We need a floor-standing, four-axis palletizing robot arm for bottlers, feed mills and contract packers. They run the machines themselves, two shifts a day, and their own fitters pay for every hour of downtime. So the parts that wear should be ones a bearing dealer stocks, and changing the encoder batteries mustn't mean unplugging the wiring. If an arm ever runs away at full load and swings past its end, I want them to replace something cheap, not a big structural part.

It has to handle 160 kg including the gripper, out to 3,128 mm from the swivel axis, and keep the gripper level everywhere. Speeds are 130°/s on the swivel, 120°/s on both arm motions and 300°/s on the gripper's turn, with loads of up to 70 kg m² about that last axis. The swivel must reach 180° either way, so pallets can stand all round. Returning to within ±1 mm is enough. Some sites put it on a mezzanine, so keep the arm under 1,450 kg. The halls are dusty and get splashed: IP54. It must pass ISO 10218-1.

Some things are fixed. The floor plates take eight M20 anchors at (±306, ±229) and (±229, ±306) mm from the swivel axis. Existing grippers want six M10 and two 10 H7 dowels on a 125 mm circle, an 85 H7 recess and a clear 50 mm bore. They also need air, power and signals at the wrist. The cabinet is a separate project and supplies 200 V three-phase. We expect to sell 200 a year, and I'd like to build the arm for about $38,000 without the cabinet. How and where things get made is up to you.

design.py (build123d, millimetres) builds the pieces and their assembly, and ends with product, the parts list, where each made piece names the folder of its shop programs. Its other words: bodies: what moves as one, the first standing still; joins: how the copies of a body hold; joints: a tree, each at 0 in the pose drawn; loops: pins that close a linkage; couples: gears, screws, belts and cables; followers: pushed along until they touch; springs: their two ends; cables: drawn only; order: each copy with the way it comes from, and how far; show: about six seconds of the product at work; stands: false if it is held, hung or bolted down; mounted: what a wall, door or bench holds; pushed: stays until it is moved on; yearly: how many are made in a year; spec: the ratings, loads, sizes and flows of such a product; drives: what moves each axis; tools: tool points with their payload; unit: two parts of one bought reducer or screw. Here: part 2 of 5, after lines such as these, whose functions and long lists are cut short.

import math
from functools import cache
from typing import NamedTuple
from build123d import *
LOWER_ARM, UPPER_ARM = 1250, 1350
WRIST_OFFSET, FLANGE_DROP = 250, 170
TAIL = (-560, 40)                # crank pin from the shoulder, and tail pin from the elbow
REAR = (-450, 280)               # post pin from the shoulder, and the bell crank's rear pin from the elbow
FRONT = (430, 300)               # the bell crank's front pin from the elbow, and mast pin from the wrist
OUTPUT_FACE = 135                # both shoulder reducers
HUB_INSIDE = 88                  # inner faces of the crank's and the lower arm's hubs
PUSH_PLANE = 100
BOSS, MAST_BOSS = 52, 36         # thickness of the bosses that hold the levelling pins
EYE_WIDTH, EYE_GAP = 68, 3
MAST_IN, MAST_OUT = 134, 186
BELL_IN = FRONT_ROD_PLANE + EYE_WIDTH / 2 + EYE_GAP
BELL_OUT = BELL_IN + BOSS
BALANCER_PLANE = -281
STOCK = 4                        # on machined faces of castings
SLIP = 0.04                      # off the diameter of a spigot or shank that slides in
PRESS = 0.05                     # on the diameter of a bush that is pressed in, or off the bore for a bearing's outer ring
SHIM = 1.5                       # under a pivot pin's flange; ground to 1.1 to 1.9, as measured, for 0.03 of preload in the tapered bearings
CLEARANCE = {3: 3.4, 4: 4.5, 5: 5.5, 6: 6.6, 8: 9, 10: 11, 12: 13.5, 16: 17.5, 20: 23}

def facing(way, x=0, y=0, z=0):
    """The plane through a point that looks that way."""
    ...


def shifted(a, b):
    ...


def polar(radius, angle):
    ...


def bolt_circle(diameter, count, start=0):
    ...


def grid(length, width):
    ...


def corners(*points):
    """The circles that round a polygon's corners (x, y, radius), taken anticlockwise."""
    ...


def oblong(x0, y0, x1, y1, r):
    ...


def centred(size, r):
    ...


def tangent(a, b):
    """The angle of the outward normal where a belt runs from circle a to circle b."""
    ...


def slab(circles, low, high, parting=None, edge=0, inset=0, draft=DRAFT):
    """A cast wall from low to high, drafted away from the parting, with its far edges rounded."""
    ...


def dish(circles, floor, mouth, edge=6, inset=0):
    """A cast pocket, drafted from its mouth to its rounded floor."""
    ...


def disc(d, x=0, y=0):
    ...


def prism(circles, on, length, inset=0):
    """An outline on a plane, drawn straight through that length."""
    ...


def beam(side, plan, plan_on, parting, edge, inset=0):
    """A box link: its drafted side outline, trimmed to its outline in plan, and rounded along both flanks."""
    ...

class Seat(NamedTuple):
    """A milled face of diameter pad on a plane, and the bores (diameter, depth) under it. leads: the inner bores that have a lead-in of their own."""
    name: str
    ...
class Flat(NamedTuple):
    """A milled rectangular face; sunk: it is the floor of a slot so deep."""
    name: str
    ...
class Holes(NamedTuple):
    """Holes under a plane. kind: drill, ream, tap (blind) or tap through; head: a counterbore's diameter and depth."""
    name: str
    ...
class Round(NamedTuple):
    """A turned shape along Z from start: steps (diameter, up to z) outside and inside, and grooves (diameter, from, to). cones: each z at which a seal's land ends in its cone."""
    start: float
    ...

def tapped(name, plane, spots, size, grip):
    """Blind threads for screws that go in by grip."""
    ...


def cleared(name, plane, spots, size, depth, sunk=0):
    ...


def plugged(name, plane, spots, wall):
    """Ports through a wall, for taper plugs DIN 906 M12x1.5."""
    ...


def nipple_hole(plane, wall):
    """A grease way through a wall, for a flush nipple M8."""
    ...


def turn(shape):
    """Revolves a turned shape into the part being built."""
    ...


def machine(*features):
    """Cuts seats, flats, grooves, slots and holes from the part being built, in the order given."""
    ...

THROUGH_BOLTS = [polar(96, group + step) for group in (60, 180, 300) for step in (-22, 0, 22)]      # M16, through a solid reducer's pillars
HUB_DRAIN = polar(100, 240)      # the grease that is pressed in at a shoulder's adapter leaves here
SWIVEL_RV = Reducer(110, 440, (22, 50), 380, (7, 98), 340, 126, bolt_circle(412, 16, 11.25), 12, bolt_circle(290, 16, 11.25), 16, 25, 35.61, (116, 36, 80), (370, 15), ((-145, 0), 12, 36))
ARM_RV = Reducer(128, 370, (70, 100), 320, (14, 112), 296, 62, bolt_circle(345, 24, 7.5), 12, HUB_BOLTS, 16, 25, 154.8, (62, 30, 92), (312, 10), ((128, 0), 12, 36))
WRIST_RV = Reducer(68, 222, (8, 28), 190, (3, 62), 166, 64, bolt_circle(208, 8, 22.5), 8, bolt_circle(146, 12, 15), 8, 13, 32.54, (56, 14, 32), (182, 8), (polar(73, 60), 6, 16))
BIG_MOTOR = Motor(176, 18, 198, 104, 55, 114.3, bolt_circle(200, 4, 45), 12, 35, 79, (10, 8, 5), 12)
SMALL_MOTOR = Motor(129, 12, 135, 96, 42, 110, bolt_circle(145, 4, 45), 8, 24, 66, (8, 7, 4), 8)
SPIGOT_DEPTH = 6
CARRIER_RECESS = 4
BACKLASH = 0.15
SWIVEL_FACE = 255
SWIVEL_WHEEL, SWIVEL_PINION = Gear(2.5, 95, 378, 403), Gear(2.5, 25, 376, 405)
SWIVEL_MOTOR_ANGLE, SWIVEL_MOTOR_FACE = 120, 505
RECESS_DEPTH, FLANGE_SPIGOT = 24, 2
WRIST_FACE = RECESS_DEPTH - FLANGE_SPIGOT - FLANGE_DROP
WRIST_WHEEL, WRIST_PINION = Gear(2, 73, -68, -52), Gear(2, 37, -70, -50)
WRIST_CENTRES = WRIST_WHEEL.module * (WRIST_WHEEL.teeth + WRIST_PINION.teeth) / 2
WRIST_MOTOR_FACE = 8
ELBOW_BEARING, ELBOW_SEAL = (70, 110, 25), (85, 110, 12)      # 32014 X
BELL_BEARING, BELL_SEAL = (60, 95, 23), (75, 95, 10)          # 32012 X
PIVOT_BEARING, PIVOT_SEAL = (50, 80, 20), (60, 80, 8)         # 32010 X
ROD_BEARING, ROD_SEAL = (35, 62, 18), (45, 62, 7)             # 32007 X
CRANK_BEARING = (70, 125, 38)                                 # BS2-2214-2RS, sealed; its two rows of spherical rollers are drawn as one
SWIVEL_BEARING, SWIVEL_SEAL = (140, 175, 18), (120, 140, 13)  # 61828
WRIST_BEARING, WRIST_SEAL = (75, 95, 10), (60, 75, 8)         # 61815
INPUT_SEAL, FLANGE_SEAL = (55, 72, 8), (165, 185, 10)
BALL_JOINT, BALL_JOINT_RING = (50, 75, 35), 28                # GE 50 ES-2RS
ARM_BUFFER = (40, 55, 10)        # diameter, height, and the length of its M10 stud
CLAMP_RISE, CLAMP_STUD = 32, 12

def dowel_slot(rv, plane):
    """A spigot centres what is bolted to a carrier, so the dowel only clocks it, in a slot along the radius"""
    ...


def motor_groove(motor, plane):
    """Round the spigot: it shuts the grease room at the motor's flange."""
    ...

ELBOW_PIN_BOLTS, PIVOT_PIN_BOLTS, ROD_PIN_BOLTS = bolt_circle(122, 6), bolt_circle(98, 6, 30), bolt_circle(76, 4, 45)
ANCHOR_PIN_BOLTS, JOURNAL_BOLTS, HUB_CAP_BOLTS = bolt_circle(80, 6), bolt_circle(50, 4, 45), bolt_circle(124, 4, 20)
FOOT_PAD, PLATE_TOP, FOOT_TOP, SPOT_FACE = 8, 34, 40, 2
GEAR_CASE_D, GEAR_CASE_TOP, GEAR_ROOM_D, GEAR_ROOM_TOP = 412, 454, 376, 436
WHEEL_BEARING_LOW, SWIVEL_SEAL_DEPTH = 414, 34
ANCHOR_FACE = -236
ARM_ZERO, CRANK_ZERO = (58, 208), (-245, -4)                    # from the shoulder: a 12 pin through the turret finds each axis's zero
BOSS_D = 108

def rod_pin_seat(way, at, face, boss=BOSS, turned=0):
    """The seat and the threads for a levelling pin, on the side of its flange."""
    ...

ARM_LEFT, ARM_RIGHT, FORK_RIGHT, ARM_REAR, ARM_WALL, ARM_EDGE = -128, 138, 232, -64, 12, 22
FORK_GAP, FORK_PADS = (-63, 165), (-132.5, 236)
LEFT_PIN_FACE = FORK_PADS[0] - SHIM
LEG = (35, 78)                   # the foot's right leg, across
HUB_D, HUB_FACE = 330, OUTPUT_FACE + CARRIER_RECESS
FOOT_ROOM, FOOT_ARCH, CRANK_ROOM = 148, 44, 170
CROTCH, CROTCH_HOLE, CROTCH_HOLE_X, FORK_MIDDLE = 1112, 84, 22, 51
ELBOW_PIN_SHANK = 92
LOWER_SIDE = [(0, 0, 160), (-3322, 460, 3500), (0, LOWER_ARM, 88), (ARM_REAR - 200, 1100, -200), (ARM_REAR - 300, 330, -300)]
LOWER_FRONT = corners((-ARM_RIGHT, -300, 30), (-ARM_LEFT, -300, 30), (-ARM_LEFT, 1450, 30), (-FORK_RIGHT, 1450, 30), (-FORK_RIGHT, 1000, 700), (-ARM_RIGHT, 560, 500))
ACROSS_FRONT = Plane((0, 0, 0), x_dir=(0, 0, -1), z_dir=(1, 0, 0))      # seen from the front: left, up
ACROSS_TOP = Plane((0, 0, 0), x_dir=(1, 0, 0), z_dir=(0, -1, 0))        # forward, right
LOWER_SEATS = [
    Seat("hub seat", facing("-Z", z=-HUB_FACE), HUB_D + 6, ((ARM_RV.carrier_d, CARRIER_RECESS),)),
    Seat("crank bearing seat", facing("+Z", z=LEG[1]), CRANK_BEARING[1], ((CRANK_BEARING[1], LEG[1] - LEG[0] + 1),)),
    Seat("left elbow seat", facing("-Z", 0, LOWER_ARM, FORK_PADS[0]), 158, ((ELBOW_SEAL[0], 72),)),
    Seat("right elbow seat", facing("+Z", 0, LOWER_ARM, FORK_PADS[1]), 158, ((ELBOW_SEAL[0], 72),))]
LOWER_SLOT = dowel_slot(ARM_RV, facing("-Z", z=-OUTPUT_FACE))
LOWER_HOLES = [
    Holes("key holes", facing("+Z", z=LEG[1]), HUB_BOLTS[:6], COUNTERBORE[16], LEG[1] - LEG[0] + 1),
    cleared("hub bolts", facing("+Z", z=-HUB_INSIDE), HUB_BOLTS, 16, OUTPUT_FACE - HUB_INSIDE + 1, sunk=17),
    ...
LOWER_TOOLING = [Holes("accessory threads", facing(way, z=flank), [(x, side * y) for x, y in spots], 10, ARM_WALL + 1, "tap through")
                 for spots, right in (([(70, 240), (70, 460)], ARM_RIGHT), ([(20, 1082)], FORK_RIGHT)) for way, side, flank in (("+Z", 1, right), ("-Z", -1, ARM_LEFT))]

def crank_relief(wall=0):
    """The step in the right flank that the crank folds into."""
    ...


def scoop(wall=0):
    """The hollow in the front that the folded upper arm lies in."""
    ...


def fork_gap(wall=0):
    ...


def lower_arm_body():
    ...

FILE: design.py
@cache
def lower_arm_room():
    """The cable way, open to the foot and to the crotch."""
    with BuildPart() as room:
        add(beam(LOWER_SIDE, LOWER_FRONT, ACROSS_FRONT, 0, ARM_EDGE - ARM_WALL, inset=ARM_WALL))
        ends = corners((-250, CRANK_ROOM + 20, 1), (40, CRANK_ROOM + 20, 1), (40, 100, 1), (250, 100, 1), (250, LOWER_ARM - 64, 1), (-250, LOWER_ARM - 64, 1))
        add(prism(ends, Plane.XY.offset(-300), 600), mode=Mode.INTERSECT)
        add([crank_relief(ARM_WALL), scoop(ARM_WALL), fork_gap(ARM_WALL + 4), prism(disc(160, 0, LOWER_ARM), Plane.XY.offset(-300), 600),
             prism(disc(2 * FOOT_ROOM + 36), Plane.XY.offset(-300), 600), prism(oblong(-250, 0, 250, CRANK_ROOM + 20, 1), Plane.XY.offset(LEG[1] - 16), 200)], mode=Mode.SUBTRACT)
        add(prism(oblong(-40, -22, 100, 74, 24), facing("+Y", y=60), 160))
        add(prism(disc(CROTCH_HOLE), facing("+Y", CROTCH_HOLE_X, CROTCH - 70, FORK_MIDDLE), 100))
    return room.part


def make_lower_arm():
    with BuildPart() as arm:
        add(lower_arm_body())
        add(lower_arm_room(), mode=Mode.SUBTRACT)
        machine(*LOWER_SEATS, LOWER_SLOT, *LOWER_HOLES, *LOWER_TOOLING)
    return arm.part


# ---------------------------------------------------------------- crank (origin on the shoulder axis)
FORK_SIDES, FORK_SLOT, FORK_FACE = (41, 157), (62, 138), 160
PUSH_EYE_D = 124
JOURNAL_FACE, JOURNAL_PILOT = 82, CRANK_BEARING[0]
FOLD_ROOM = 71                   # so far the crank could fold toward the lower arm; its buffer stops it at 68


def push_pin_seats(at):
    """A fork's bores for a push rod pin, and the threads for its flange."""
    plane, wall = facing("+Z", *at, FORK_FACE), FORK_FACE - FORK_SLOT[1] + 1
    seats = [Seat("sleeve bore", facing("-Z", *at, FORK_SIDES[0]), PIVOT_SEAL[0], ((PIVOT_SEAL[0], wall),)), Seat("pin seat", plane, 128, ((PIVOT_SEAL[0], wall),))]
    return seats, Holes("pin screws", plane, PIVOT_PIN_BOLTS, 8, wall, "tap through")


def push_slot(fold):
    """The outline of the slot in a fork; the rod folds to the side fold."""
    x, y = TAIL
    outline = [(x - 110, y - 110 * fold, 10), (x + 62, y - 110 * fold, 10), (x + 76, y - 24 * fold, 60), (x + (285 if fold > 0 else 240), y + 110 * fold, 10), (x - 110, y + 110 * fold, 10)]
    return corners(*outline[::fold])


CRANK_BACK = (-215, 962, -900)
CRANK_SIDE = [(*TAIL, PUSH_EYE_D / 2 + 3), (-190, 520, 610), (0, 5, 78), CRANK_BACK]
# Two buffers stand on the crank's back: one meets the push rod when the arms stretch, the other the lower arm when they fold
LINK_STOPS = [Plane((*shifted(CRANK_BACK, polar(CRANK_BACK[2], angle)), 110), x_dir=(0, 0, 1), z_dir=(*polar(1, angle), 0)) for angle in (81.8, 86.5)]
CRANK_PLAN = corners((-700, FORK_SIDES[0], 10), (-400, FORK_SIDES[0], 80), (-300, HUB_INSIDE + 1, 80), (200, HUB_INSIDE + 1, 10),
                     (200, OUTPUT_FACE, 10), (-290, OUTPUT_FACE, 80), (-390, FORK_SIDES[1], 80), (-700, FORK_SIDES[1], 10))
CRANK_WEB = 108
CRANK_PIN_SEATS, CRANK_PIN_SCREWS = push_pin_seats(TAIL)
CRANK_SEATS = [
    Seat("hub seat", facing("+Z", z=HUB_FACE), HUB_D + 6, ((ARM_RV.carrier_d, CARRIER_RECESS),)),
    Seat("journal seat", facing("-Z", z=JOURNAL_FACE), 104, ((JOURNAL_PILOT, 6),)),
    *CRANK_PIN_SEATS,
    dowel_slot(ARM_RV, facing("+Z", z=OUTPUT_FACE))]
CRANK_HOLES = [
    tapped("hub bolts", facing("+Z", z=OUTPUT_FACE), THROUGH_BOLTS, 16, 29),
    cleared("journal screws", facing("+Z", z=OUTPUT_FACE), JOURNAL_BOLTS, 10, OUTPUT_FACE - HUB_INSIDE + 1, sunk=12),
    plugged("grease outlet", facing("-Z", *HUB_DRAIN, HUB_INSIDE), [(0, 0)], OUTPUT_FACE - HUB_INSIDE),
    *[tapped("buffers", plane, [(0, 0)], 10, ARM_BUFFER[2]) for plane in LINK_STOPS],
    Holes("zero hole", facing("+Z", *CRANK_ZERO, CRANK_WEB), [(0, 0)], 12, 21, "ream"),
    CRANK_PIN_SCREWS]
CRANK_TOOLING = [Holes("clamp threads", facing("+Z", z=CRANK_WEB), [(-200, -46), (-200, 26), (-284, -4)], 10, 21, "tap through")]


@cache
def crank_body():
    with BuildPart() as crank:
        add(beam(CRANK_SIDE, CRANK_PLAN, ACROSS_TOP, PUSH_PLANE, 6))
        add(dish(corners((-182, -66, 14), (-182, 44, 14), (-322, 38, 14), (-348, 0, 20), (-315, -56, 14)), CRANK_WEB, 170), mode=Mode.SUBTRACT)
        add(slab(disc(HUB_D - 6), HUB_INSIDE, HUB_FACE + STOCK, PUSH_PLANE, edge=3))
        add(slab(disc(98), JOURNAL_FACE - STOCK, HUB_INSIDE + 2, PUSH_PLANE))
        add(slab(disc(120, *TAIL), FORK_SLOT[1] + 2, FORK_FACE + STOCK, 0))
        add(slab(push_slot(1), *FORK_SLOT, PUSH_PLANE, edge=4), mode=Mode.SUBTRACT)
        add(slab(oblong(TAIL[0] + 40, -30, -372, 44, 16), FORK_SLOT[0] + 8, FORK_SLOT[1] - 4, PUSH_PLANE, edge=8), mode=Mode.SUBTRACT)      # the fork's root is cored
        add(Rot(0, 0, FOLD_ROOM) * dish(oblong(ARM_REAR - 2, 250, 100, 560, 10), HUB_INSIDE - 1, 20, edge=4), mode=Mode.SUBTRACT)      # room for the lower arm's rear edge
    return crank.part


def make_crank():
    with BuildPart() as crank:
        add(crank_body())
        machine(*CRANK_SEATS, *CRANK_HOLES, *CRANK_TOOLING)
    return crank.part


# ---------------------------------------------------------------- rods (origin in the middle of the first eye)
PUSH_BOW, PUSH_DEPTH, PUSH_THICK, PUSH_RIM, PUSH_WEB = 58, 140, 46, 28, 14
ROD_DEPTH, ROD_THICK, ROD_GROOVE, ROD_WEB = 56, 32, 26, 14
ROD_BEARING_DEPTH, PUSH_BEARING_DEPTH = 27, 29
CAP_SCREW, CAP_DOG = (4, 20), (2.5, 2)            # the set screw that holds a rod cap, and its dog point, ISO 4028
CAP_SCREW_AT, CAP_SCREW_WAY = 6.5, 12             # its axis under the eye's face, and the plain hole over its thread


def cup_shoulder(bearing):
    """The bore of the shoulder between two cups."""
    return bearing[1] - 8


def eye_seats(ends, bearing, depth):
    """Both sides of each eye."""
    shoulder = cup_shoulder(bearing)
    return [Seat("bearing seat", facing(way, *end, side * EYE_WIDTH / 2), PUSH_EYE_D + 6, ((bearing[1] - PRESS, depth), (shoulder, EYE_WIDTH - depth + 1))[:2 if side > 0 else 1])
            for way, side in (("+Z", 1), ("-Z", -1)) for end in ends]


PUSH_ENDS = [(0, 0), (0, LOWER_ARM)]
PUSH_SEATS = eye_seats(PUSH_ENDS, PIVOT_BEARING, PUSH_BEARING_DEPTH)
PUSH_TOOLING = [Holes("clamp threads", facing("+Z", z=PUSH_WEB / 2), [(-75, 150), (-75, LOWER_ARM - 150)], 10, PUSH_WEB + 1, "tap through")]


def bowed(ends, inset=0):
    """The push rod's outline between two end circles."""
    outer, inner, bend = 230, 110, 300
    outside, inside = outer - PUSH_BOW - PUSH_DEPTH, inner - PUSH_BOW
    (x, y, r) = ends
    return [(x, y, r), (inside, bend - 10, -inner - inset), (inside, LOWER_ARM - bend + 10, -inner - inset), (x, LOWER_ARM - y, r),
            (outside, LOWER_ARM - bend, outer - inset), (outside, bend, outer - inset)]


@cache
def push_rod_body():
    with BuildPart() as rod:
        add(slab(bowed((0, 0, PUSH_EYE_D / 2 - 3)), -PUSH_THICK / 2, PUSH_THICK / 2, edge=5))
        add([dish(bowed((-52, 98, 35), PUSH_RIM), side * PUSH_WEB / 2, side * (PUSH_THICK / 2 + 1)) for side in (1, -1)], mode=Mode.SUBTRACT)
        add([slab(disc(PUSH_EYE_D, *end), -EYE_WIDTH / 2 - STOCK, EYE_WIDTH / 2 + STOCK) for end in PUSH_ENDS])
    return rod.part


def make_push_rod():
    with BuildPart() as rod:
        add(push_rod_body())
        machine(*PUSH_SEATS, *PUSH_TOOLING)
    return rod.part


def rod_seats(length):
    return eye_seats([(0, 0), (length, 0)], ROD_BEARING, ROD_BEARING_DEPTH)


def rod_tooling(length):
    return [Holes("clamp threads", facing("+Z", z=ROD_WEB / 2), [(100, 0), (length - 100, 0)], 10, ROD_WEB + 1, "tap through")]


def cap_screw_holes(length, sides):
    """On top of the front rod and behind the rear one. sides: the face of each eye that its cap lies on"""
    flank, wall = facing("+Y", y=BOSS_D / 2), (BOSS_D - ROD_BEARING[1]) / 2
    at = [(x, -side * (EYE_WIDTH / 2 - CAP_SCREW_AT)) for x, side in zip((0, length), sides)]
    return [cleared("set screw ways", flank, at, CAP_SCREW[0], CAP_SCREW_WAY), Holes("set screws", flank, at, CAP_SCREW[0], wall + 1, "tap through")]


REAR_ROD_HOLES, FRONT_ROD_HOLES = cap_screw_holes(LOWER_ARM, (1, 1)), cap_screw_holes(UPPER_ARM, (-1, 1))


@cache
def rod_body(length):
    with BuildPart() as rod:
        shank = [(0, 0, 50), (75, -ROD_DEPTH / 2 - 30, -30), (length - 75, -ROD_DEPTH / 2 - 30, -30), (length, 0, 50), (length - 75, ROD_DEPTH / 2 + 30, -30), (75, ROD_DEPTH / 2 + 30, -30)]
        add(slab(shank, -ROD_THICK / 2, ROD_THICK / 2, edge=5))
        groove = [(80, 0, ROD_GROOVE / 2), (length - 80, 0, ROD_GROOVE / 2)]
        add([dish(groove, side * ROD_WEB / 2, side * (ROD_THICK / 2 + 1), edge=4) for side in (1, -1)], mode=Mode.SUBTRACT)
        add([slab(disc(BOSS_D, x, 0), -EYE_WIDTH / 2 - STOCK, EYE_WIDTH / 2 + STOCK, edge=12) for x in (0, length)])
    return rod.part


def make_levelling_rod(length, holes):
    with BuildPart() as rod:
        add(rod_body(length))
        machine(*rod_seats(length), *holes, *rod_tooling(length))
    return rod.part


def make_rear_rod():
    return make_levelling_rod(LOWER_ARM, REAR_ROD_HOLES)


def make_front_rod():
    return make_levelling_rod(UPPER_ARM, FRONT_ROD_HOLES)


# ---------------------------------------------------------------- upper arm (origin on the elbow axis)
UPPER_PARTING, UPPER_WALL, UPPER_EDGE = 75, 11, 16
ELBOW_PADS, LUG_GAP, WRIST_PADS = (-56, 158), (-6, 108), (-26, 130)
CROWN = 298
ELBOW_SEAT_DEPTH, WRIST_SEAT_DEPTH = 39, 30
NOSE_R = 68
NOSE_GAP, NOSE_ROOT = (13, 89), UPPER_ARM - 72      # the nose is forked, and the harness's loop swings through it
EARTH_BOSS = (1186, 8, -28)                         # on the left flank; its spot face is masked from the paint
CABLE_EXIT, HATCHES = 1195, (340, 1085)
EXIT_OPENING = centred((100, 80), 24)
TRIM_GAP = UPPER_WALL + 1.5                         # its edge trim takes the wall with its draft
HATCH, HATCH_SCREWS, PAD_RISE = (110, 76), grid(90, 56), 3
SADDLE_X, SADDLE_PAD, SADDLE_SCREWS = CABLE_EXIT + 72, (22, 116), [(0, -50), (0, 50)]

UPPER_SIDE = [(*TAIL, PUSH_EYE_D / 2 + 3), (-40, -692, -800), (UPPER_ARM, 0, NOSE_R), (1480, 3080, -3000), (40, CROWN - 760, 760)]
UNDERSIDE_SLOPE = tangent(*UPPER_SIDE[1:3]) + 90
UPPER_PLAN = corners((-700, FORK_SIDES[0], 10), (-290, FORK_SIDES[0], 90), (-130, -56, 90), (230, -56, 1500), (1000, -23, 1500), (1500, -23, 10),
                     (1500, 127, 10), (1000, 127, 1500), (230, FORK_SIDES[1], 1500), (-700, FORK_SIDES[1], 10))
UPPER_LUG = [(0, 0, 80), (236, -96, -168), (440, 98, 30), (-40, 165, 40), (-175, 98, 14), (-166, -6, -82)]


def underside(x):
    """The plane of the upper arm's underside at x."""
    normal = Vector(polar(1, UNDERSIDE_SLOPE - 90))
    origin = Vector(UPPER_ARM, 0, FORK_MIDDLE) + normal * NOSE_R + Vector(polar((x - UPPER_ARM) / math.cos(math.radians(UNDERSIDE_SLOPE)), UNDERSIDE_SLOPE))
    return Plane(origin, x_dir=(*polar(1, UNDERSIDE_SLOPE), 0), z_dir=normal)


TAIL_PIN_SEATS, TAIL_PIN_SCREWS = push_pin_seats(TAIL)
UPPER_SEATS = [
    *[Seat("elbow bearing seat", facing(way, z=pad), 146, ((ELBOW_BEARING[1] - PRESS, ELBOW_SEAT_DEPTH), (96, ELBOW_SEAT_DEPTH + 3))) for way, pad in zip(("-Z", "+Z"), ELBOW_PADS)],
    *[Seat("wrist bearing seat", facing(way, UPPER_ARM, 0, pad), 112, ((PIVOT_BEARING[1] - PRESS, WRIST_SEAT_DEPTH), (70, WRIST_SEAT_DEPTH + 3))) for way, pad in zip(("-Z", "+Z"), WRIST_PADS)],
    *TAIL_PIN_SEATS]
UPPER_HOLES = [
    TAIL_PIN_SCREWS,
    *[nipple_hole(facing(way, z=lug + side * 8), 8) for (way, side), lug in zip((("-Z", -1), ("+Z", 1)), LUG_GAP)],
    tapped("accessory threads", facing("+Y", 0, CROWN + 8, FORK_MIDDLE), grid(124, 76), 8, 7),
    *[Holes("hatch screws", underside(x).offset(PAD_RISE), HATCH_SCREWS, 6, UPPER_WALL + 5, "tap through") for x in HATCHES],
    tapped("saddle screws", underside(SADDLE_X).offset(PAD_RISE), SADDLE_SCREWS, 5, 8),
    Holes("earth screw", facing("-Z", *EARTH_BOSS), [(0, 0)], 10, UPPER_WALL + 6, "tap through", head=(22, SPOT_FACE))]
UPPER_TOOLING = [Holes("accessory threads", facing(way, z=flank), [(x, side * y)], 10, UPPER_WALL + 2, "tap through")
                 for x, y, flanks in ((60, 200, (FORK_SIDES[1], -56)), (1150, 30, (127, -23))) for (way, side), flank in zip((("+Z", 1), ("-Z", -1)), flanks)]


@cache
def upper_arm_body():
    with BuildPart() as arm:
        add(beam(UPPER_SIDE, UPPER_PLAN, ACROSS_TOP, UPPER_PARTING, UPPER_EDGE))
        with BuildPart():
            add(slab(UPPER_LUG, LUG_GAP[1], 200, 0))
            add(slab(UPPER_LUG, -100, LUG_GAP[0], 0))
            add(prism(UPPER_PLAN, ACROSS_TOP.offset(-300), 600, inset=3), mode=Mode.INTERSECT)
        add([slab(disc(140), ELBOW_PADS[0] - STOCK, -40, 0), slab(disc(140), 140, ELBOW_PADS[1] + STOCK, 0)])
        add(slab(disc(104, UPPER_ARM, 0), WRIST_PADS[0] - STOCK, WRIST_PADS[1] + STOCK, UPPER_PARTING))
        add(slab(disc(120, *TAIL), FORK_SLOT[1] + 2, FORK_FACE + STOCK, 0))
        add(slab(push_slot(-1), *FORK_SLOT, PUSH_PLANE, edge=4), mode=Mode.SUBTRACT)
        add(slab(oblong(NOSE_ROOT, -150, UPPER_ARM + 150, 150, 10), *NOSE_GAP, UPPER_PARTING, edge=6), mode=Mode.SUBTRACT)
        add(slab(disc(32, *EARTH_BOSS[:2]), EARTH_BOSS[2], -18, UPPER_PARTING))
        for x in (-62, 62):
            add(prism(oblong(x - 15, -52, x + 15, 52, 6), facing("+Y", 0, CROWN - 20, FORK_MIDDLE), 28))
        add(prism(oblong(-60, -16, 60, 16, 2), facing("+Y", 0, CROWN - 20, FORK_MIDDLE), 28))
        for x, pad in (*[(x, centred(HATCH, 10)) for x in HATCHES], (SADDLE_X, centred(SADDLE_PAD, 6))):
            add(prism(pad, underside(x).offset(-6), 6 + PAD_RISE))
    return arm.part


@cache
def upper_arm_room():
    """The cable way, open between the lugs, at two hatches and behind the wrist."""
    with BuildPart() as room:
        add(beam(UPPER_SIDE, UPPER_PLAN, ACROSS_TOP, UPPER_PARTING, UPPER_EDGE - UPPER_WALL, inset=UPPER_WALL))
        add(prism(corners((-250, -110, 1), (NOSE_ROOT - 12, -110, 1), (NOSE_ROOT - 12, 400, 1), (-462, 400, 1), (-462, 66, 30)), Plane.XY.offset(-100), 300), mode=Mode.INTERSECT)
        add(prism(oblong(-90, -42, 70, 42, 30), facing("+Y", 0, 60, FORK_MIDDLE), 90))
        add(prism(EXIT_OPENING, underside(CABLE_EXIT).offset(-30), 50))
        for x in HATCHES:
            add(prism(oblong(-34, -25, 34, 25, 16), underside(x).offset(-30), 50))
    return room.part


def make_upper_arm():
    with BuildPart() as arm:
        add(upper_arm_body())
        add(upper_arm_room(), mode=Mode.SUBTRACT)
        machine(*UPPER_SEATS, *UPPER_HOLES, *UPPER_TOOLING)
    return arm.part


# ---------------------------------------------------------------- bell crank (origin on the elbow axis)
BELL_PARTING, BELL_RIM, BELL_WEB = (BELL_IN + BELL_OUT) / 2, 15, 14
BELL_HUB_D, BELL_HUB = 150, (256, 340)
BELL_SHOULDER = (291, 303)       # between the two cups
BELL_SADDLE = (-8, 920, -700)
BELL_SIDE = [(0, 18, 88), (*FRONT, 57), BELL_SADDLE, (*REAR, 52)]
BELL_PADS = ((-172, 228), (0, 205), (160, 226))
BELL_REAR_SEAT, BELL_REAR_SCREWS = rod_pin_seat("-Z", REAR, BELL_IN)
BELL_FRONT_SEAT, BELL_FRONT_SCREWS = rod_pin_seat("+Z", FRONT, BELL_OUT)
BELL_SEATS = [
    Seat("outer bearing seat", facing("+Z", z=BELL_HUB[1]), BELL_HUB_D + 4, ((BELL_BEARING[1] - PRESS, BELL_HUB[1] - BELL_SHOULDER[1]), (cup_shoulder(BELL_BEARING), BELL_HUB[1] - BELL_SHOULDER[0] + 1))),
    Seat("inner bearing seat", facing("-Z", z=BELL_HUB[0]), BELL_HUB_D + 4, ((BELL_BEARING[1] - PRESS, BELL_SHOULDER[0] - BELL_HUB[0]),)),
    BELL_REAR_SEAT, BELL_FRONT_SEAT]

BELL_HOLES = [BELL_REAR_SCREWS, BELL_FRONT_SCREWS, tapped("cap screws", facing("+Z", z=BELL_HUB[1]), HUB_CAP_BOLTS, 6, 12),
              nipple_hole(facing("-Y", 0, -BELL_HUB_D / 2, BELL_HUB[1] - 11), (BELL_HUB_D - BELL_BEARING[1]) / 2)]      # behind the cap
BELL_TOOLING = [Holes("clamp threads", facing("+Z", z=BELL_PARTING + BELL_WEB / 2), [(-300, 200), (290, 210), (-62, 72)], 10, BELL_WEB + 1, "tap through")]


@cache
def bell_crank_body():
    with BuildPart() as bell:
        add(slab(BELL_SIDE, BELL_IN + 2, BELL_OUT - 2, edge=4))
        pocket = [(0, 18, 88), (365, 252, 38), BELL_SADDLE, (-378, 237, 40)]
        add([dish(pocket, BELL_PARTING + side * BELL_WEB / 2, BELL_PARTING + side * BOSS / 2, inset=BELL_RIM) for side in (1, -1)], mode=Mode.SUBTRACT)
        add(slab(oblong(-8, 40, 8, 205, 4), BELL_IN + 4, BELL_OUT - 4, edge=3))
        add([slab(oblong(x - 25, y - 26, x + 25, y + 22, 6), BELL_IN + 1, BELL_OUT - 1, edge=3) for x, y in BELL_PADS])
        add(slab(disc(BELL_HUB_D), BELL_HUB[0] - STOCK, BELL_HUB[1] + STOCK, BELL_PARTING))
        add(slab(disc(BOSS_D, *REAR), BELL_IN - STOCK, BELL_OUT, BELL_PARTING, edge=3))
        add(slab(disc(BOSS_D + 4, *FRONT), BELL_IN, BELL_OUT + STOCK, BELL_PARTING, edge=3))
    return bell.part


def make_bell_crank():
    with BuildPart() as bell:
        add(bell_crank_body())
        machine(*BELL_SEATS, *BELL_HOLES, *BELL_TOOLING)
    return bell.part


# ---------------------------------------------------------------- wrist housing (origin on the wrist pivot)
DECK_LOW, DECK_TOP, DECK_FRONT, DECK_LEFT = -70, -24, 390, -36
DRUM_D, DRUM_END = 228, WRIST_FACE + WRIST_RV.flange[1]
WRIST_LUG, WRIST_PIN_FACES = (-84, -30), (-72.5, 176.5)
# Both lugs keep their thickness as far as the deck, which blends into them; the left one flares into the motor's boss, with a pocket between two ribs
LUG_IN, DECK_REAR, DECK_BLEND = WRIST_LUG[1] - 8, 132, 50
LUG_SIDE = [(0, 0, 70), (200, DECK_LOW + 20, 20), (200, DECK_TOP - 8, 10)]
LUG_PLAN = corners((-80, 0, 1), (240, 0, 1), (240, 160, 1), (78, -WRIST_LUG[0], 40), (-80, -WRIST_LUG[0], 1))
LUG_POCKET = [(116, -27, 26), (170, -42, 11)]
WRIST_BEARING_LOW, WRIST_SEAL_DEPTH = -48, 20
LIP_TOP = -2
WRIST_CLAMP = (165, DECK_TOP, FORK_MIDDLE)
MAST = [(0, 0, 70), (DECK_FRONT - 22, DECK_LOW + 18, 18), (*FRONT, 52)]
MAST_WINDOW, MAST_BACK = [(128, 96, 27), (328, 96, 28), (346, 220, 42)], 152
WRIST_MOTOR_SEAT = facing("+Y", WRIST_OFFSET, WRIST_MOTOR_FACE, -WRIST_CENTRES)
MAST_PIN_TURN = 45               # so that the upper arm, at its lowest, lies between two of the pin's screw heads
MAST_PIN_SEAT, MAST_PIN_SCREWS = rod_pin_seat("-Z", FRONT, MAST_OUT - MAST_BOSS, MAST_BOSS, MAST_PIN_TURN)
WRIST_SEATS = [
    *[Seat("pivot seat", facing(way, z=face), 123, ((PIVOT_SEAL[0], 45),)) for way, face in zip(("-Z", "+Z"), WRIST_PIN_FACES)],
    MAST_PIN_SEAT,
    Seat("reducer seat", facing("-Y", WRIST_OFFSET, DRUM_END), DRUM_D + 6, ((WRIST_RV.case_d, 42),)),
    Seat("wheel bearing seat", facing("-Y", WRIST_OFFSET, WRIST_BEARING_LOW), 164, (WRIST_BEARING[1:], (89, 11.5), (WRIST_SEAL[1], WRIST_SEAL_DEPTH), (63, DECK_TOP - WRIST_BEARING_LOW + 1)), (WRIST_SEAL[1],)),
    Flat("motor pad", WRIST_MOTOR_SEAT, 134, 134),
    Seat("motor seat", WRIST_MOTOR_SEAT, SMALL_MOTOR.spigot, ((SMALL_MOTOR.spigot, SPIGOT_DEPTH),)),
    motor_groove(SMALL_MOTOR, WRIST_MOTOR_SEAT)]
WRIST_HOLES = [
    *[tapped("pivot pin screws", facing(way, z=face), PIVOT_PIN_BOLTS, 8, 17) for way, face in zip(("-Z", "+Z"), WRIST_PIN_FACES)],
    MAST_PIN_SCREWS,
    tapped("case bolts", facing("-Y", WRIST_OFFSET, DRUM_END), WRIST_RV.case_bolts, 8, 16),
    Holes("motor bolts", WRIST_MOTOR_SEAT, SMALL_MOTOR.bolts, 8, 19, "tap through"),
    plugged("grease inlet", facing("+Y", WRIST_OFFSET, DECK_TOP), [polar(66, 165)], DECK_TOP - WRIST_BEARING_LOW),
    tapped("harness clamp", facing("+Y", *WRIST_CLAMP), [(0, 0)], 10, CLAMP_STUD),
    tapped("bracket screws", facing("+X", DECK_FRONT, -13, 0), [(0, 4), (0, 80)], 5, 8),
    tapped("bracket foot screw", facing("+Y", y=DECK_TOP), [(226, -130)], 5, 8)]
WRIST_TOOLING = [
    Holes("accessory threads", facing("+Z", z=MAST_OUT - 3), [(170, 35), (330, 35)], 10, MAST_OUT - MAST_BACK - 2, "tap through"),
    Holes("accessory threads", facing("+Y", y=DECK_TOP), [(150, -104), (350, -104)], 10, DECK_TOP - DECK_LOW + 1, "tap through")]


@cache
def wrist_body():
    x = WRIST_OFFSET
    with BuildPart() as wrist:
        with BuildPart() as mast:
            add(slab(MAST, MAST_BACK, MAST_OUT - 3, 0))
            add(dish(MAST_WINDOW, MAST_IN - 1, MAST_OUT, edge=0), mode=Mode.SUBTRACT)
            fillet(mast.edges().group_by(Axis.Z)[-1], 8)
        add(slab(LUG_SIDE, MAST_IN, MAST_BACK, MAST_BACK))
        add(slab(disc(BOSS_D + 2, *FRONT), MAST_OUT - MAST_BOSS - STOCK, MAST_OUT, 0, edge=4))
        with BuildPart() as lug:
            add(slab(LUG_SIDE, -200, LUG_IN, 0))
            add(prism(LUG_PLAN, facing("+Y", y=-100), 200), mode=Mode.INTERSECT)
            rims = [e for f in lug.faces() if f.normal_at().Z < -0.3 for e in f.edges()]
            fillet([e for e in rims if rims.count(e) == 1], 5)
            add(dish(LUG_POCKET, WRIST_LUG[0], -140), mode=Mode.SUBTRACT)
        add(slab(disc(104), WRIST_LUG[1] - 10, WRIST_LUG[1], WRIST_LUG[1] - 10))
        back, left, right = DECK_REAR - DECK_BLEND - 8, 2 - LUG_IN, -MAST_IN - 2
        deck = corners((back, -MAST_BACK - 10, 2), (DECK_FRONT, -MAST_BACK - 10, 4), (DECK_FRONT, -DECK_LEFT, 14), (x + 60, 82, 30), (DECK_REAR, 82, 10),
                       (back, left + 10, 2), (back, left, 2), (DECK_REAR, left, DECK_BLEND), (DECK_REAR, right, DECK_BLEND), (back, right, 2))
        add(prism(deck, facing("+Y", y=DECK_LOW + 2), DECK_TOP - DECK_LOW - 2))
        add(prism(oblong(DECK_FRONT - 18, -MAST_BACK - 8, DECK_FRONT, -DECK_LEFT - 14, 3), facing("+Y", y=DECK_TOP - 2), LIP_TOP - DECK_TOP + 2))
        add(prism(disc(DRUM_D), facing("+Y", x, DRUM_END - STOCK), DECK_TOP - DRUM_END))
        add(prism(disc(112), WRIST_MOTOR_SEAT.offset(-94), 84))
        add(prism(oblong(-64, -64, 64, 64, 8), WRIST_MOTOR_SEAT.offset(-18), 18 + STOCK))
    return wrist.part


@cache
def wrist_room():
    """The grease room round the wheel and the pinion."""
    with BuildPart() as room:
        add(prism(disc(168), facing("+Y", WRIST_OFFSET, -90), WRIST_BEARING_LOW - STOCK + 90))
        add(prism(disc(90), WRIST_MOTOR_SEAT.offset(-84), 110))
    return room.part


def make_wrist_housing():
    with BuildPart() as wrist:
        add(wrist_body())
        add(wrist_room(), mode=Mode.SUBTRACT)
        machine(*WRIST_SEATS, *WRIST_HOLES, *WRIST_TOOLING)
    return wrist.part


# ---------------------------------------------------------------- pivot pins (the flange's seat is z = 0, or on a levelling pin the far face of its boss; the shank points down)
# Each pivot's grease goes in at its shut end, or on the push rod between the two bearings, and runs through the bearings. The seal's lip looks outward, so that it keeps dirt out and lets the old grease pass.
# So each land goes in against the lip, and begins with a cone; the lip runs 1.7 or more behind that.
GREASE_WAY = 8.5
SPACER_STOCK = 0.45              # on each face of a bearing spacer: its pair's cones stand up to 0.64 further apart than drawn
ROD_SHANK = EYE_GAP + ROD_BEARING_DEPTH - ROD_BEARING[2]
ROD_SPACING = EYE_WIDTH - 2 * ROD_BEARING_DEPTH
ROD_NUT_FACE = -ROD_SHANK - 2 * ROD_BEARING[2] - ROD_SPACING
ROD_PIN_FLANGE, PIVOT_PIN_FLANGE, ELBOW_PIN_FLANGE = 10, 12, 16
ROD_PIN_THREAD = (ROD_BEARING[0], 1.5, ROD_NUT_FACE - 12, ROD_NUT_FACE)      # diameter, pitch, from, to


def levelling_pin(boss):
    """A pin and its holes; it leaves its boss at z = 0."""
    top = boss + ROD_PIN_FLANGE
    shape = Round(ROD_PIN_THREAD[2], ((ROD_BEARING[0], -ROD_SHANK), (ROD_SEAL[0] - SLIP, boss), (96, top)), ((GREASE_WAY, top),), ((32.6, ROD_NUT_FACE, ROD_NUT_FACE + 3.15),),
                  cones=(-ROD_SHANK,))
    return shape, cleared("flange holes", facing("+Z", z=top), ROD_PIN_BOLTS, 8, ROD_PIN_FLANGE + 1), Holes("nipple", facing("+Z", z=top), [(0, 0)], 10, 12, "tap")


def bearing_spacer(bearing, d, length):
    """It is ground to the measured gap between its two cones, less 0.03 for their preload, and the locknut clamps the three solid.
    Its collar lies in the shoulder's bore, so that it waits on the axis for its pin"""
    return Round(0, ((d, 2), (cup_shoulder(bearing) - 0.8, length - 2), (d, length)), ((bearing[0] + 0.1, length),), chamfer=0.5)


def collar_holes(spacer):
    """They lead the grease from one bearing to the other."""
    (hub, start), (collar, end), _ = spacer.outside
    return Holes("grease ways", facing("+Z", z=end), bolt_circle((hub + collar) // 2, 6), 3, end - start + 1)


ROD_SPACER = bearing_spacer(ROD_BEARING, 43, ROD_SPACING)
CAP_RING, CAP_RING_AT = (59, 1.5), 2.7            # the O-ring on a rod cap's spigot, and its middle under the flange
CAP_RING_GROOVE, CAP_DOG_GROOVE = (59.65, 2), (59, 3.15)      # diameter and width; the set screw's dog finds its groove at any angle
ROD_CAP = Round(-10, ((ROD_BEARING[1] - PRESS - SLIP, 0), (76, 7), (50, 14)), ((55, 2), (40, 7), (0, 14)),
                tuple((d, -at - width / 2, -at + width / 2) for (d, width), at in ((CAP_RING_GROOVE, CAP_RING_AT), (CAP_DOG_GROOVE, CAP_SCREW_AT))))

PUSH_SHANK = FORK_FACE - PUSH_PLANE - EYE_WIDTH / 2 + PUSH_BEARING_DEPTH - PIVOT_BEARING[2]
PUSH_SPACING = EYE_WIDTH - 2 * PUSH_BEARING_DEPTH
PUSH_SLEEVE_FACE, PUSH_SLEEVE_LENGTH = -PUSH_SHANK - 2 * PIVOT_BEARING[2] - PUSH_SPACING, 38
PUSH_NUT_FACE = PUSH_SLEEVE_FACE - PUSH_SLEEVE_LENGTH
PUSH_MIDDLE = PUSH_PLANE - FORK_FACE
PUSH_PIN = Round(PUSH_NUT_FACE - 14, ((PIVOT_BEARING[0], -PUSH_SHANK), (PIVOT_SEAL[0] - SLIP, 0), (120, PIVOT_PIN_FLANGE)), cones=(-PUSH_SHANK,),
                 grooves=((47.6, PUSH_NUT_FACE, PUSH_NUT_FACE + 3.15), (47.6, PUSH_MIDDLE - 3, PUSH_MIDDLE + 3)))      # the thread's relief, and a ring that feeds grease to the spacer at any angle
PUSH_PIN_THREAD = (PIVOT_BEARING[0], 1.5, PUSH_PIN.start, PUSH_NUT_FACE)
PUSH_PIN_HOLES = [cleared("flange holes", facing("+Z", z=PIVOT_PIN_FLANGE), PIVOT_PIN_BOLTS, 8, PIVOT_PIN_FLANGE + 1),
                  Holes("nipple", facing("+Z", z=PIVOT_PIN_FLANGE), [(0, 0)], 10, 12, "tap", drilled=PIVOT_PIN_FLANGE - PUSH_MIDDLE + 4),
                  Holes("grease way", facing("+X", PIVOT_BEARING[0] / 2, 0, PUSH_MIDDLE), [(0, 0)], 5, 24)]
PUSH_SPACER = bearing_spacer(PIVOT_BEARING, 59, PUSH_SPACING)
PUSH_SPACER_HOLES = [Holes("grease way", facing(way, side * PUSH_SPACER.outside[1][0] / 2, 0, PUSH_SPACING / 2), [(0, 0)], 3, 12) for way, side in (("+X", 1), ("-X", -1))]
PUSH_SLEEVE = Round(0, ((PIVOT_SEAL[0] - SLIP, PUSH_SLEEVE_LENGTH),), ((PIVOT_BEARING[0] + SLIP, PUSH_SLEEVE_LENGTH),), cones=(0, PUSH_SLEEVE_LENGTH))      # it goes in either way round

WRIST_SHANK = WRIST_PIN_FACES[1] + SHIM - WRIST_PADS[1] + WRIST_SEAT_DEPTH - PIVOT_BEARING[2]
WRIST_PIN = Round(-WRIST_SHANK - 19, ((PIVOT_BEARING[0], -WRIST_SHANK), (PIVOT_SEAL[0] - SLIP, 0), (120, PIVOT_PIN_FLANGE)), cones=(-WRIST_SHANK,))
WRIST_PIN_HOLES = [cleared("flange holes", facing("+Z", z=PIVOT_PIN_FLANGE), PIVOT_PIN_BOLTS, 8, PIVOT_PIN_FLANGE + 1, sunk=4),
                   nipple_hole(facing("+Z", z=PIVOT_PIN_FLANGE), PIVOT_PIN_FLANGE - WRIST_PIN.start)]
WRIST_SHIM = (disc(120), [disc(PIVOT_SEAL[0] + 0.6), *[disc(CLEARANCE[8], *spot) for spot in PIVOT_PIN_BOLTS]])      # outline and openings
ELBOW_SHIM = (disc(148), [disc(ELBOW_SEAL[0] + 0.6), *[disc(CLEARANCE[10], *spot) for spot in ELBOW_PIN_BOLTS]])

ELBOW_STUB = ((ELBOW_BEARING[0], -ELBOW_PIN_SHANK), (ELBOW_SEAL[0] - SLIP, 0), (148, ELBOW_PIN_FLANGE))
BELL_CONES = (BELL_SHOULDER[0] - BELL_BEARING[2] - FORK_PADS[1], BELL_SHOULDER[1] + BELL_BEARING[2] - FORK_PADS[1])      # their outer faces
RIGHT_ELBOW_PIN = Round(-ELBOW_PIN_SHANK - 24, (*ELBOW_STUB, (BELL_SEAL[0], BELL_CONES[0]), (BELL_BEARING[0], BELL_CONES[1] + 14)), grooves=((56.8, BELL_CONES[1] - 4.15, BELL_CONES[1]),),
                        cones=(-ELBOW_PIN_SHANK, BELL_CONES[0]))
RIGHT_ELBOW_THREAD = (BELL_BEARING[0], 2, BELL_CONES[1] + 14, BELL_CONES[1])
TOP_JOINT_FACE = LEFT_PIN_FACE - BALANCER_PLANE - BALL_JOINT[2] / 2
LEFT_ELBOW_PIN = Round(-ELBOW_PIN_SHANK - 24, (*ELBOW_STUB, (92, 118), (58, TOP_JOINT_FACE), (BALL_JOINT[0], TOP_JOINT_FACE + BALL_JOINT[2] - 0.5)), cones=(-ELBOW_PIN_SHANK,))
FLUSH_HEADS = 10.5               # under the bell crank's hub and the rod eye, which pass 4 from the flange
RIGHT_ELBOW_HOLES = [cleared("flange holes", facing("+Z", z=ELBOW_PIN_FLANGE), ELBOW_PIN_BOLTS, 10, ELBOW_PIN_FLANGE + 1, sunk=FLUSH_HEADS)]
LEFT_ELBOW_HOLES = [cleared("flange holes", facing("+Z", z=ELBOW_PIN_FLANGE), ELBOW_PIN_BOLTS, 10, ELBOW_PIN_FLANGE + 1, sunk=6),
                    tapped("end screw", facing("+Z", z=LEFT_ELBOW_PIN.outside[-1][1]), [(0, 0)], 12, 22)]
BELL_SPACER = bearing_spacer(BELL_BEARING, 70, BELL_SHOULDER[1] - BELL_SHOULDER[0])
HUB_CAP = Round(-4, ((BELL_BEARING[1] - PRESS - SLIP, 0), (140, 8), (108, 18)), ((86, 10), (0, 18)))
HUB_CAP_HOLES = [cleared("screw holes", facing("+Z", z=8), HUB_CAP_BOLTS, 6, 9)]

FOOT_JOINT_FACE = ANCHOR_FACE - BALANCER_PLANE - BALL_JOINT[2] / 2
ANCHOR_PIN = Round(-22, ((50 - SLIP, 0), (104, ELBOW_PIN_FLANGE), (58, FOOT_JOINT_FACE), (BALL_JOINT[0], FOOT_JOINT_FACE + BALL_JOINT[2] - 0.5)))
ANCHOR_PIN_HOLES = [cleared("flange holes", facing("+Z", z=ELBOW_PIN_FLANGE), ANCHOR_PIN_BOLTS, 10, ELBOW_PIN_FLANGE + 1, sunk=FLUSH_HEADS),
                    tapped("end screw", facing("+Z", z=ANCHOR_PIN.outside[-1][1]), [(0, 0)], 12, 22)]
END_WASHER = Round(0, ((58, 8),), ((CLEARANCE[12], 8),))
JOURNAL_SEAT, JOURNAL_LENGTH, JOURNAL_HEAD_D = 52, 60, 82
JOURNAL_GAP = 0.5                                             # under the pilot, so that the screws clamp the inner ring and the spacer
CRANK_JOURNAL = Round(JOURNAL_GAP, ((JOURNAL_PILOT - SLIP, 12), (CRANK_BEARING[0], JOURNAL_SEAT), (JOURNAL_HEAD_D, JOURNAL_LENGTH)))
JOURNAL_BEARING = JOURNAL_SEAT - CRANK_BEARING[2]
JOURNAL_SPACER = Round(6, ((JOURNAL_HEAD_D, JOURNAL_BEARING),), ((CRANK_BEARING[0] + 0.1, JOURNAL_BEARING),), chamfer=0.5)
JOURNAL_HOLES = [tapped("screws", facing("-Z", z=JOURNAL_GAP), JOURNAL_BOLTS, 10, 19)]
HARD_WASHER = (17, 30, 0, 4)                                  # under the crank's nine screws, whose bare heads would press on the reducer with 613 MPa
BONDED_SEAL = (10.4, 16, 0, 1.5)                              # under the journal's screws, whose heads lie in the reducer's grease
INPUT_WASHER = (12.7, 18, 0, 1.5)                             # a bonded seal too: it shuts the bore of a shoulder's input gear


def lathe_piece(shape, *holes):
    with BuildPart() as piece:
        turn(shape)
        machine(*holes)
    return piece.part


def make_rod_pin():
    return lathe_piece(*levelling_pin(BOSS))


def make_mast_pin():
    return lathe_piece(*levelling_pin(MAST_BOSS))


def make_rod_spacer():
    return lathe_piece(ROD_SPACER, collar_holes(ROD_SPACER))


def make_rod_cap():
    return lathe_piece(ROD_CAP)


def make_push_rod_pin():
    return lathe_piece(PUSH_PIN, *PUSH_PIN_HOLES)


def make_push_rod_spacer():
    return lathe_piece(PUSH_SPACER, *PUSH_SPACER_HOLES)


def make_push_rod_sleeve():
    return lathe_piece(PUSH_SLEEVE)


def make_wrist_pin():
    return lathe_piece(WRIST_PIN, *WRIST_PIN_HOLES)


def make_right_elbow_pin():
    return lathe_piece(RIGHT_ELBOW_PIN, *RIGHT_ELBOW_HOLES)


def make_left_elbow_pin():
    return lathe_piece(LEFT_ELBOW_PIN, *LEFT_ELBOW_HOLES)


def make_bell_spacer():
    return lathe_piece(BELL_SPACER, collar_holes(BELL_SPACER))


def make_hub_cap():
    return lathe_piece(HUB_CAP, *HUB_CAP_HOLES)


def make_anchor_pin():
    return lathe_piece(ANCHOR_PIN, *ANCHOR_PIN_HOLES)


def make_end_washer():
    return lathe_piece(END_WASHER)


def make_journal_spacer():
    return lathe_piece(JOURNAL_SPACER)


def make_crank_journal():
    return lathe_piece(CRANK_JOURNAL, *JOURNAL_HOLES)


# ---------------------------------------------------------------- shoulder motor adapter (z = 0 on the reducer's flange)
ADAPTER_FLANGE, ADAPTER_BOSS, ADAPTER_FACE, ADAPTER_SEAL = 27, 76, 87, 68
ADAPTER = Round(0, ((ARM_RV.flange_d, ADAPTER_FLANGE), (304, ADAPTER_BOSS), (240, ADAPTER_FACE)),
                ((ARM_RV.case_d, 14), (280, 54), (60, ADAPTER_SEAL), (INPUT_SEAL[1], ADAPTER_FACE - SPIGOT_DEPTH), (BIG_MOTOR.spigot, ADAPTER_FACE)))
ADAPTER_HOLES = [
    cleared("flange holes", facing("+Z", z=ADAPTER_FLANGE), ARM_RV.case_bolts, 12, ADAPTER_FLANGE + 1),
    tapped("motor bolts", facing("+Z", z=ADAPTER_FACE), BIG_MOTOR.bolts, 12, 17),
    plugged("grease inlet and vent", facing("+Z", z=ADAPTER_BOSS), [polar(132, 60), polar(132, 120)], 23)]


def make_motor_adapter():
    return lathe_piece(ADAPTER, *ADAPTER_HOLES)


# ---------------------------------------------------------------- spur stages and cable tubes
O_RING, O_RING_DEPTH, O_RING_WIDTH = 3, 2.35, 4.15
SHAFT_SHOULDER = -8              # under a motor's flange
SWIVEL_WHEEL_BOLTS, WRIST_WHEEL_BOLTS, TUBE_BOLTS = bolt_circle(180, 8), bolt_circle(98, 6), bolt_circle(143, 4, 45)
SWIVEL_PILOT, WRIST_PILOT, WHEEL_RECESS = 144, 80, 3


def tip_d(gear):
    return gear.module * (gear.teeth + 2)


def teeth(gear):
    """The outline of involute teeth, 20 degrees, with a tooth on +X."""
    pitch, pressure = gear.module * gear.teeth / 2, math.radians(20)
    base, root, tip = pitch * math.cos(pressure), pitch - 1.25 * gear.module, pitch + gear.module

    def half(r):
        roll = math.acos(min(base / r, 1))
        return math.degrees((math.pi * gear.module - 2 * BACKLASH) / (4 * pitch) + math.tan(pressure) - pressure - math.tan(roll) + roll)

    start = max(base, root)
    radii, step, edges = [start + (tip - start) * f for f in (0, 0.2, 0.45, 0.72, 1)], 360 / gear.teeth, []
    for k in range(gear.teeth):
        up, down = ([Vector(polar(r, k * step + side * half(r))) for r in radii] for side in (-1, 1))
        feet = [Vector(polar(root, a)) for a in (k * step - half(root), k * step + half(root), (k + 0.5) * step, (k + 1) * step - half(root))]
        edges += [Edge.make_spline(up), Edge.make_three_point_arc(up[-1], polar(tip, k * step), down[-1]), Edge.make_spline(down[::-1]), Edge.make_three_point_arc(*feet[1:])]
        if root < base:
            edges += [Edge.make_line(feet[0], up[0]), Edge.make_line(down[0], feet[1])]
    return Face(Wire(edges))


def gear_piece(blank, gear, motor=None, holes=()):
    """A turned blank whose first step is hobbed; a pinion has the keyway of its motor."""
    with BuildPart() as piece:
        turn(blank)
        with BuildSketch(Plane.XY.offset(blank.start)):
            Circle(tip_d(gear) / 2 + 1)
            add(teeth(gear), mode=Mode.SUBTRACT)
        extrude(amount=gear.high - gear.low, mode=Mode.SUBTRACT)
        if motor:
            with BuildSketch(Plane.XY.offset(blank.start)):
                Rectangle(keyway_top(motor), motor.key[0], align=(Align.MIN, Align.CENTER))
            extrude(amount=-blank.start, mode=Mode.SUBTRACT)
        machine(*holes)
    return piece.part


def keyway_top(motor):
    return motor.shaft / 2 + motor.key[1] - motor.key[2] + 0.3


SWIVEL_WHEEL_BLANK = Round(0, ((tip_d(SWIVEL_WHEEL), SWIVEL_WHEEL.high - SWIVEL_WHEEL.low), (150, WHEEL_BEARING_LOW - SWIVEL_WHEEL.low),
                               (SWIVEL_BEARING[0], WHEEL_BEARING_LOW + SWIVEL_BEARING[2] - SWIVEL_WHEEL.low)),
                           ((SWIVEL_PILOT, WHEEL_RECESS + 1), (SWIVEL_RV.bore, WHEEL_BEARING_LOW + SWIVEL_BEARING[2] - SWIVEL_WHEEL.low)), chamfer=0.5)
SWIVEL_WHEEL_HOLES = [cleared("screw holes", facing("+Z", z=SWIVEL_WHEEL_BLANK.outside[0][1]), SWIVEL_WHEEL_BOLTS, 8, 26, sunk=10)]
WRIST_WHEEL_BLANK = Round(0, ((tip_d(WRIST_WHEEL), WRIST_WHEEL.high - WRIST_WHEEL.low), (81, WRIST_BEARING_LOW - WRIST_WHEEL.low),
                              (WRIST_BEARING[0], WRIST_BEARING_LOW + WRIST_BEARING[2] - WRIST_WHEEL.low)),
                          ((WRIST_PILOT, WHEEL_RECESS + 1), (WRIST_RV.bore, WRIST_BEARING_LOW + WRIST_BEARING[2] - WRIST_WHEEL.low)), chamfer=0.5)
WRIST_WHEEL_HOLES = [cleared("screw holes", facing("+Z", z=WRIST_WHEEL_BLANK.outside[0][1]), WRIST_WHEEL_BOLTS, 6, 17, sunk=6)]
SWIVEL_WASHER_SEAT, WRIST_WASHER_SEAT = -110, -68
SWIVEL_PINION_BLANK = Round(SWIVEL_PINION.low - SWIVEL_MOTOR_FACE, ((tip_d(SWIVEL_PINION), SWIVEL_PINION.high - SWIVEL_MOTOR_FACE), (54, SHAFT_SHOULDER)),
                            ((45, SWIVEL_WASHER_SEAT), (BIG_MOTOR.shaft, SHAFT_SHOULDER)), chamfer=0.5)
WRIST_PINION_BLANK = Round(WRIST_PINION.low - WRIST_MOTOR_FACE, ((tip_d(WRIST_PINION), WRIST_PINION.high - WRIST_MOTOR_FACE), (42, SHAFT_SHOULDER)),
                           ((33, WRIST_WASHER_SEAT), (SMALL_MOTOR.shaft, SHAFT_SHOULDER)), chamfer=0.5)
TUBE_FLANGE, TUBE_GROOVE = 10, 12
SWIVEL_TUBE_TOP, WRIST_TUBE_TOP = GEAR_CASE_TOP + 4 - SWIVEL_FACE, DECK_TOP + 4 - WRIST_FACE
SWIVEL_TUBE = Round(-TUBE_FLANGE, ((158, 0), (SWIVEL_RV.bore - SLIP, 24), (SWIVEL_SEAL[0], SWIVEL_TUBE_TOP)), ((110, SWIVEL_TUBE_TOP),),
                    ((SWIVEL_RV.bore - 2 * O_RING_DEPTH, TUBE_GROOVE, TUBE_GROOVE + O_RING_WIDTH),))
SWIVEL_TUBE_HOLES = [cleared("flange holes", facing("-Z", z=-TUBE_FLANGE), TUBE_BOLTS, 6, TUBE_FLANGE + 1)]
# The harness slides on a liner that runs right through the tube. It hangs on its collar, and a snap ring under the tube keeps it in at any temperature
LINER_PLAY = 0.6                 # across and along: the acetal grows 0.25 across at 45 C, and is 0.4 shorter at 0 C
LINER_RING = (106, 117, 1.6, 8)  # a snap ring of flat wire for a shaft of 110: bore, outside, thickness, gap
LINER_GROOVE, LINER_END = 1.85, 6      # its groove's width, and the shoulder beyond that
LINER_RING_TOP = -SWIVEL_TUBE_TOP - TUBE_FLANGE - LINER_PLAY
TUBE_LINER = Round(LINER_RING_TOP - LINER_GROOVE - LINER_END, ((SWIVEL_TUBE.inside[0][0] - LINER_PLAY, 0), (126, 12)), ((100, 4), (108, 12)),
                   ((LINER_RING[0], LINER_RING_TOP - LINER_GROOVE, LINER_RING_TOP),), chamfer=1.5)
CARRIER_POCKET = (96, 7)
WRIST_TUBE = Round(FLANGE_SPIGOT, ((CARRIER_POCKET[0] - 1, CARRIER_POCKET[1]), (WRIST_RV.bore - SLIP, 20), (WRIST_SEAL[0], WRIST_TUBE_TOP)), ((50, WRIST_TUBE_TOP),),
                   ((WRIST_RV.bore - 2 * O_RING_DEPTH, TUBE_GROOVE, TUBE_GROOVE + O_RING_WIDTH),))


def make_swivel_wheel():
    return gear_piece(SWIVEL_WHEEL_BLANK, SWIVEL_WHEEL, holes=SWIVEL_WHEEL_HOLES)


def make_wrist_wheel():
    return gear_piece(WRIST_WHEEL_BLANK, WRIST_WHEEL, holes=WRIST_WHEEL_HOLES)


def make_swivel_pinion():
    return gear_piece(SWIVEL_PINION_BLANK, SWIVEL_PINION, BIG_MOTOR)


def make_wrist_pinion():
    return gear_piece(WRIST_PINION_BLANK, WRIST_PINION, SMALL_MOTOR)


def make_swivel_tube():
    return lathe_piece(SWIVEL_TUBE, *SWIVEL_TUBE_HOLES)


def make_tube_liner():
    return lathe_piece(TUBE_LINER)


def make_wrist_tube():
    return lathe_piece(WRIST_TUBE)


# ---------------------------------------------------------------- tool flange (z = 0 on the reducer's output) and its surround
TOOL_FACE = FLANGE_SPIGOT - RECESS_DEPTH
TOOL_CIRCLE, TOOL_RECESS, TOOL_THREAD = 125, 85, 16           # six M10 and two dowels 10 H7 on 125, recess 85 H7
TOOL_FLANGE = Round(TOOL_FACE, ((150, TOOL_FACE + 4), (194, TOOL_FACE + 9), (FLANGE_SEAL[0], 0), (CARRIER_POCKET[0] - SLIP, FLANGE_SPIGOT)), ((TOOL_RECESS, FLANGE_SPIGOT),), chamfer=0.5)
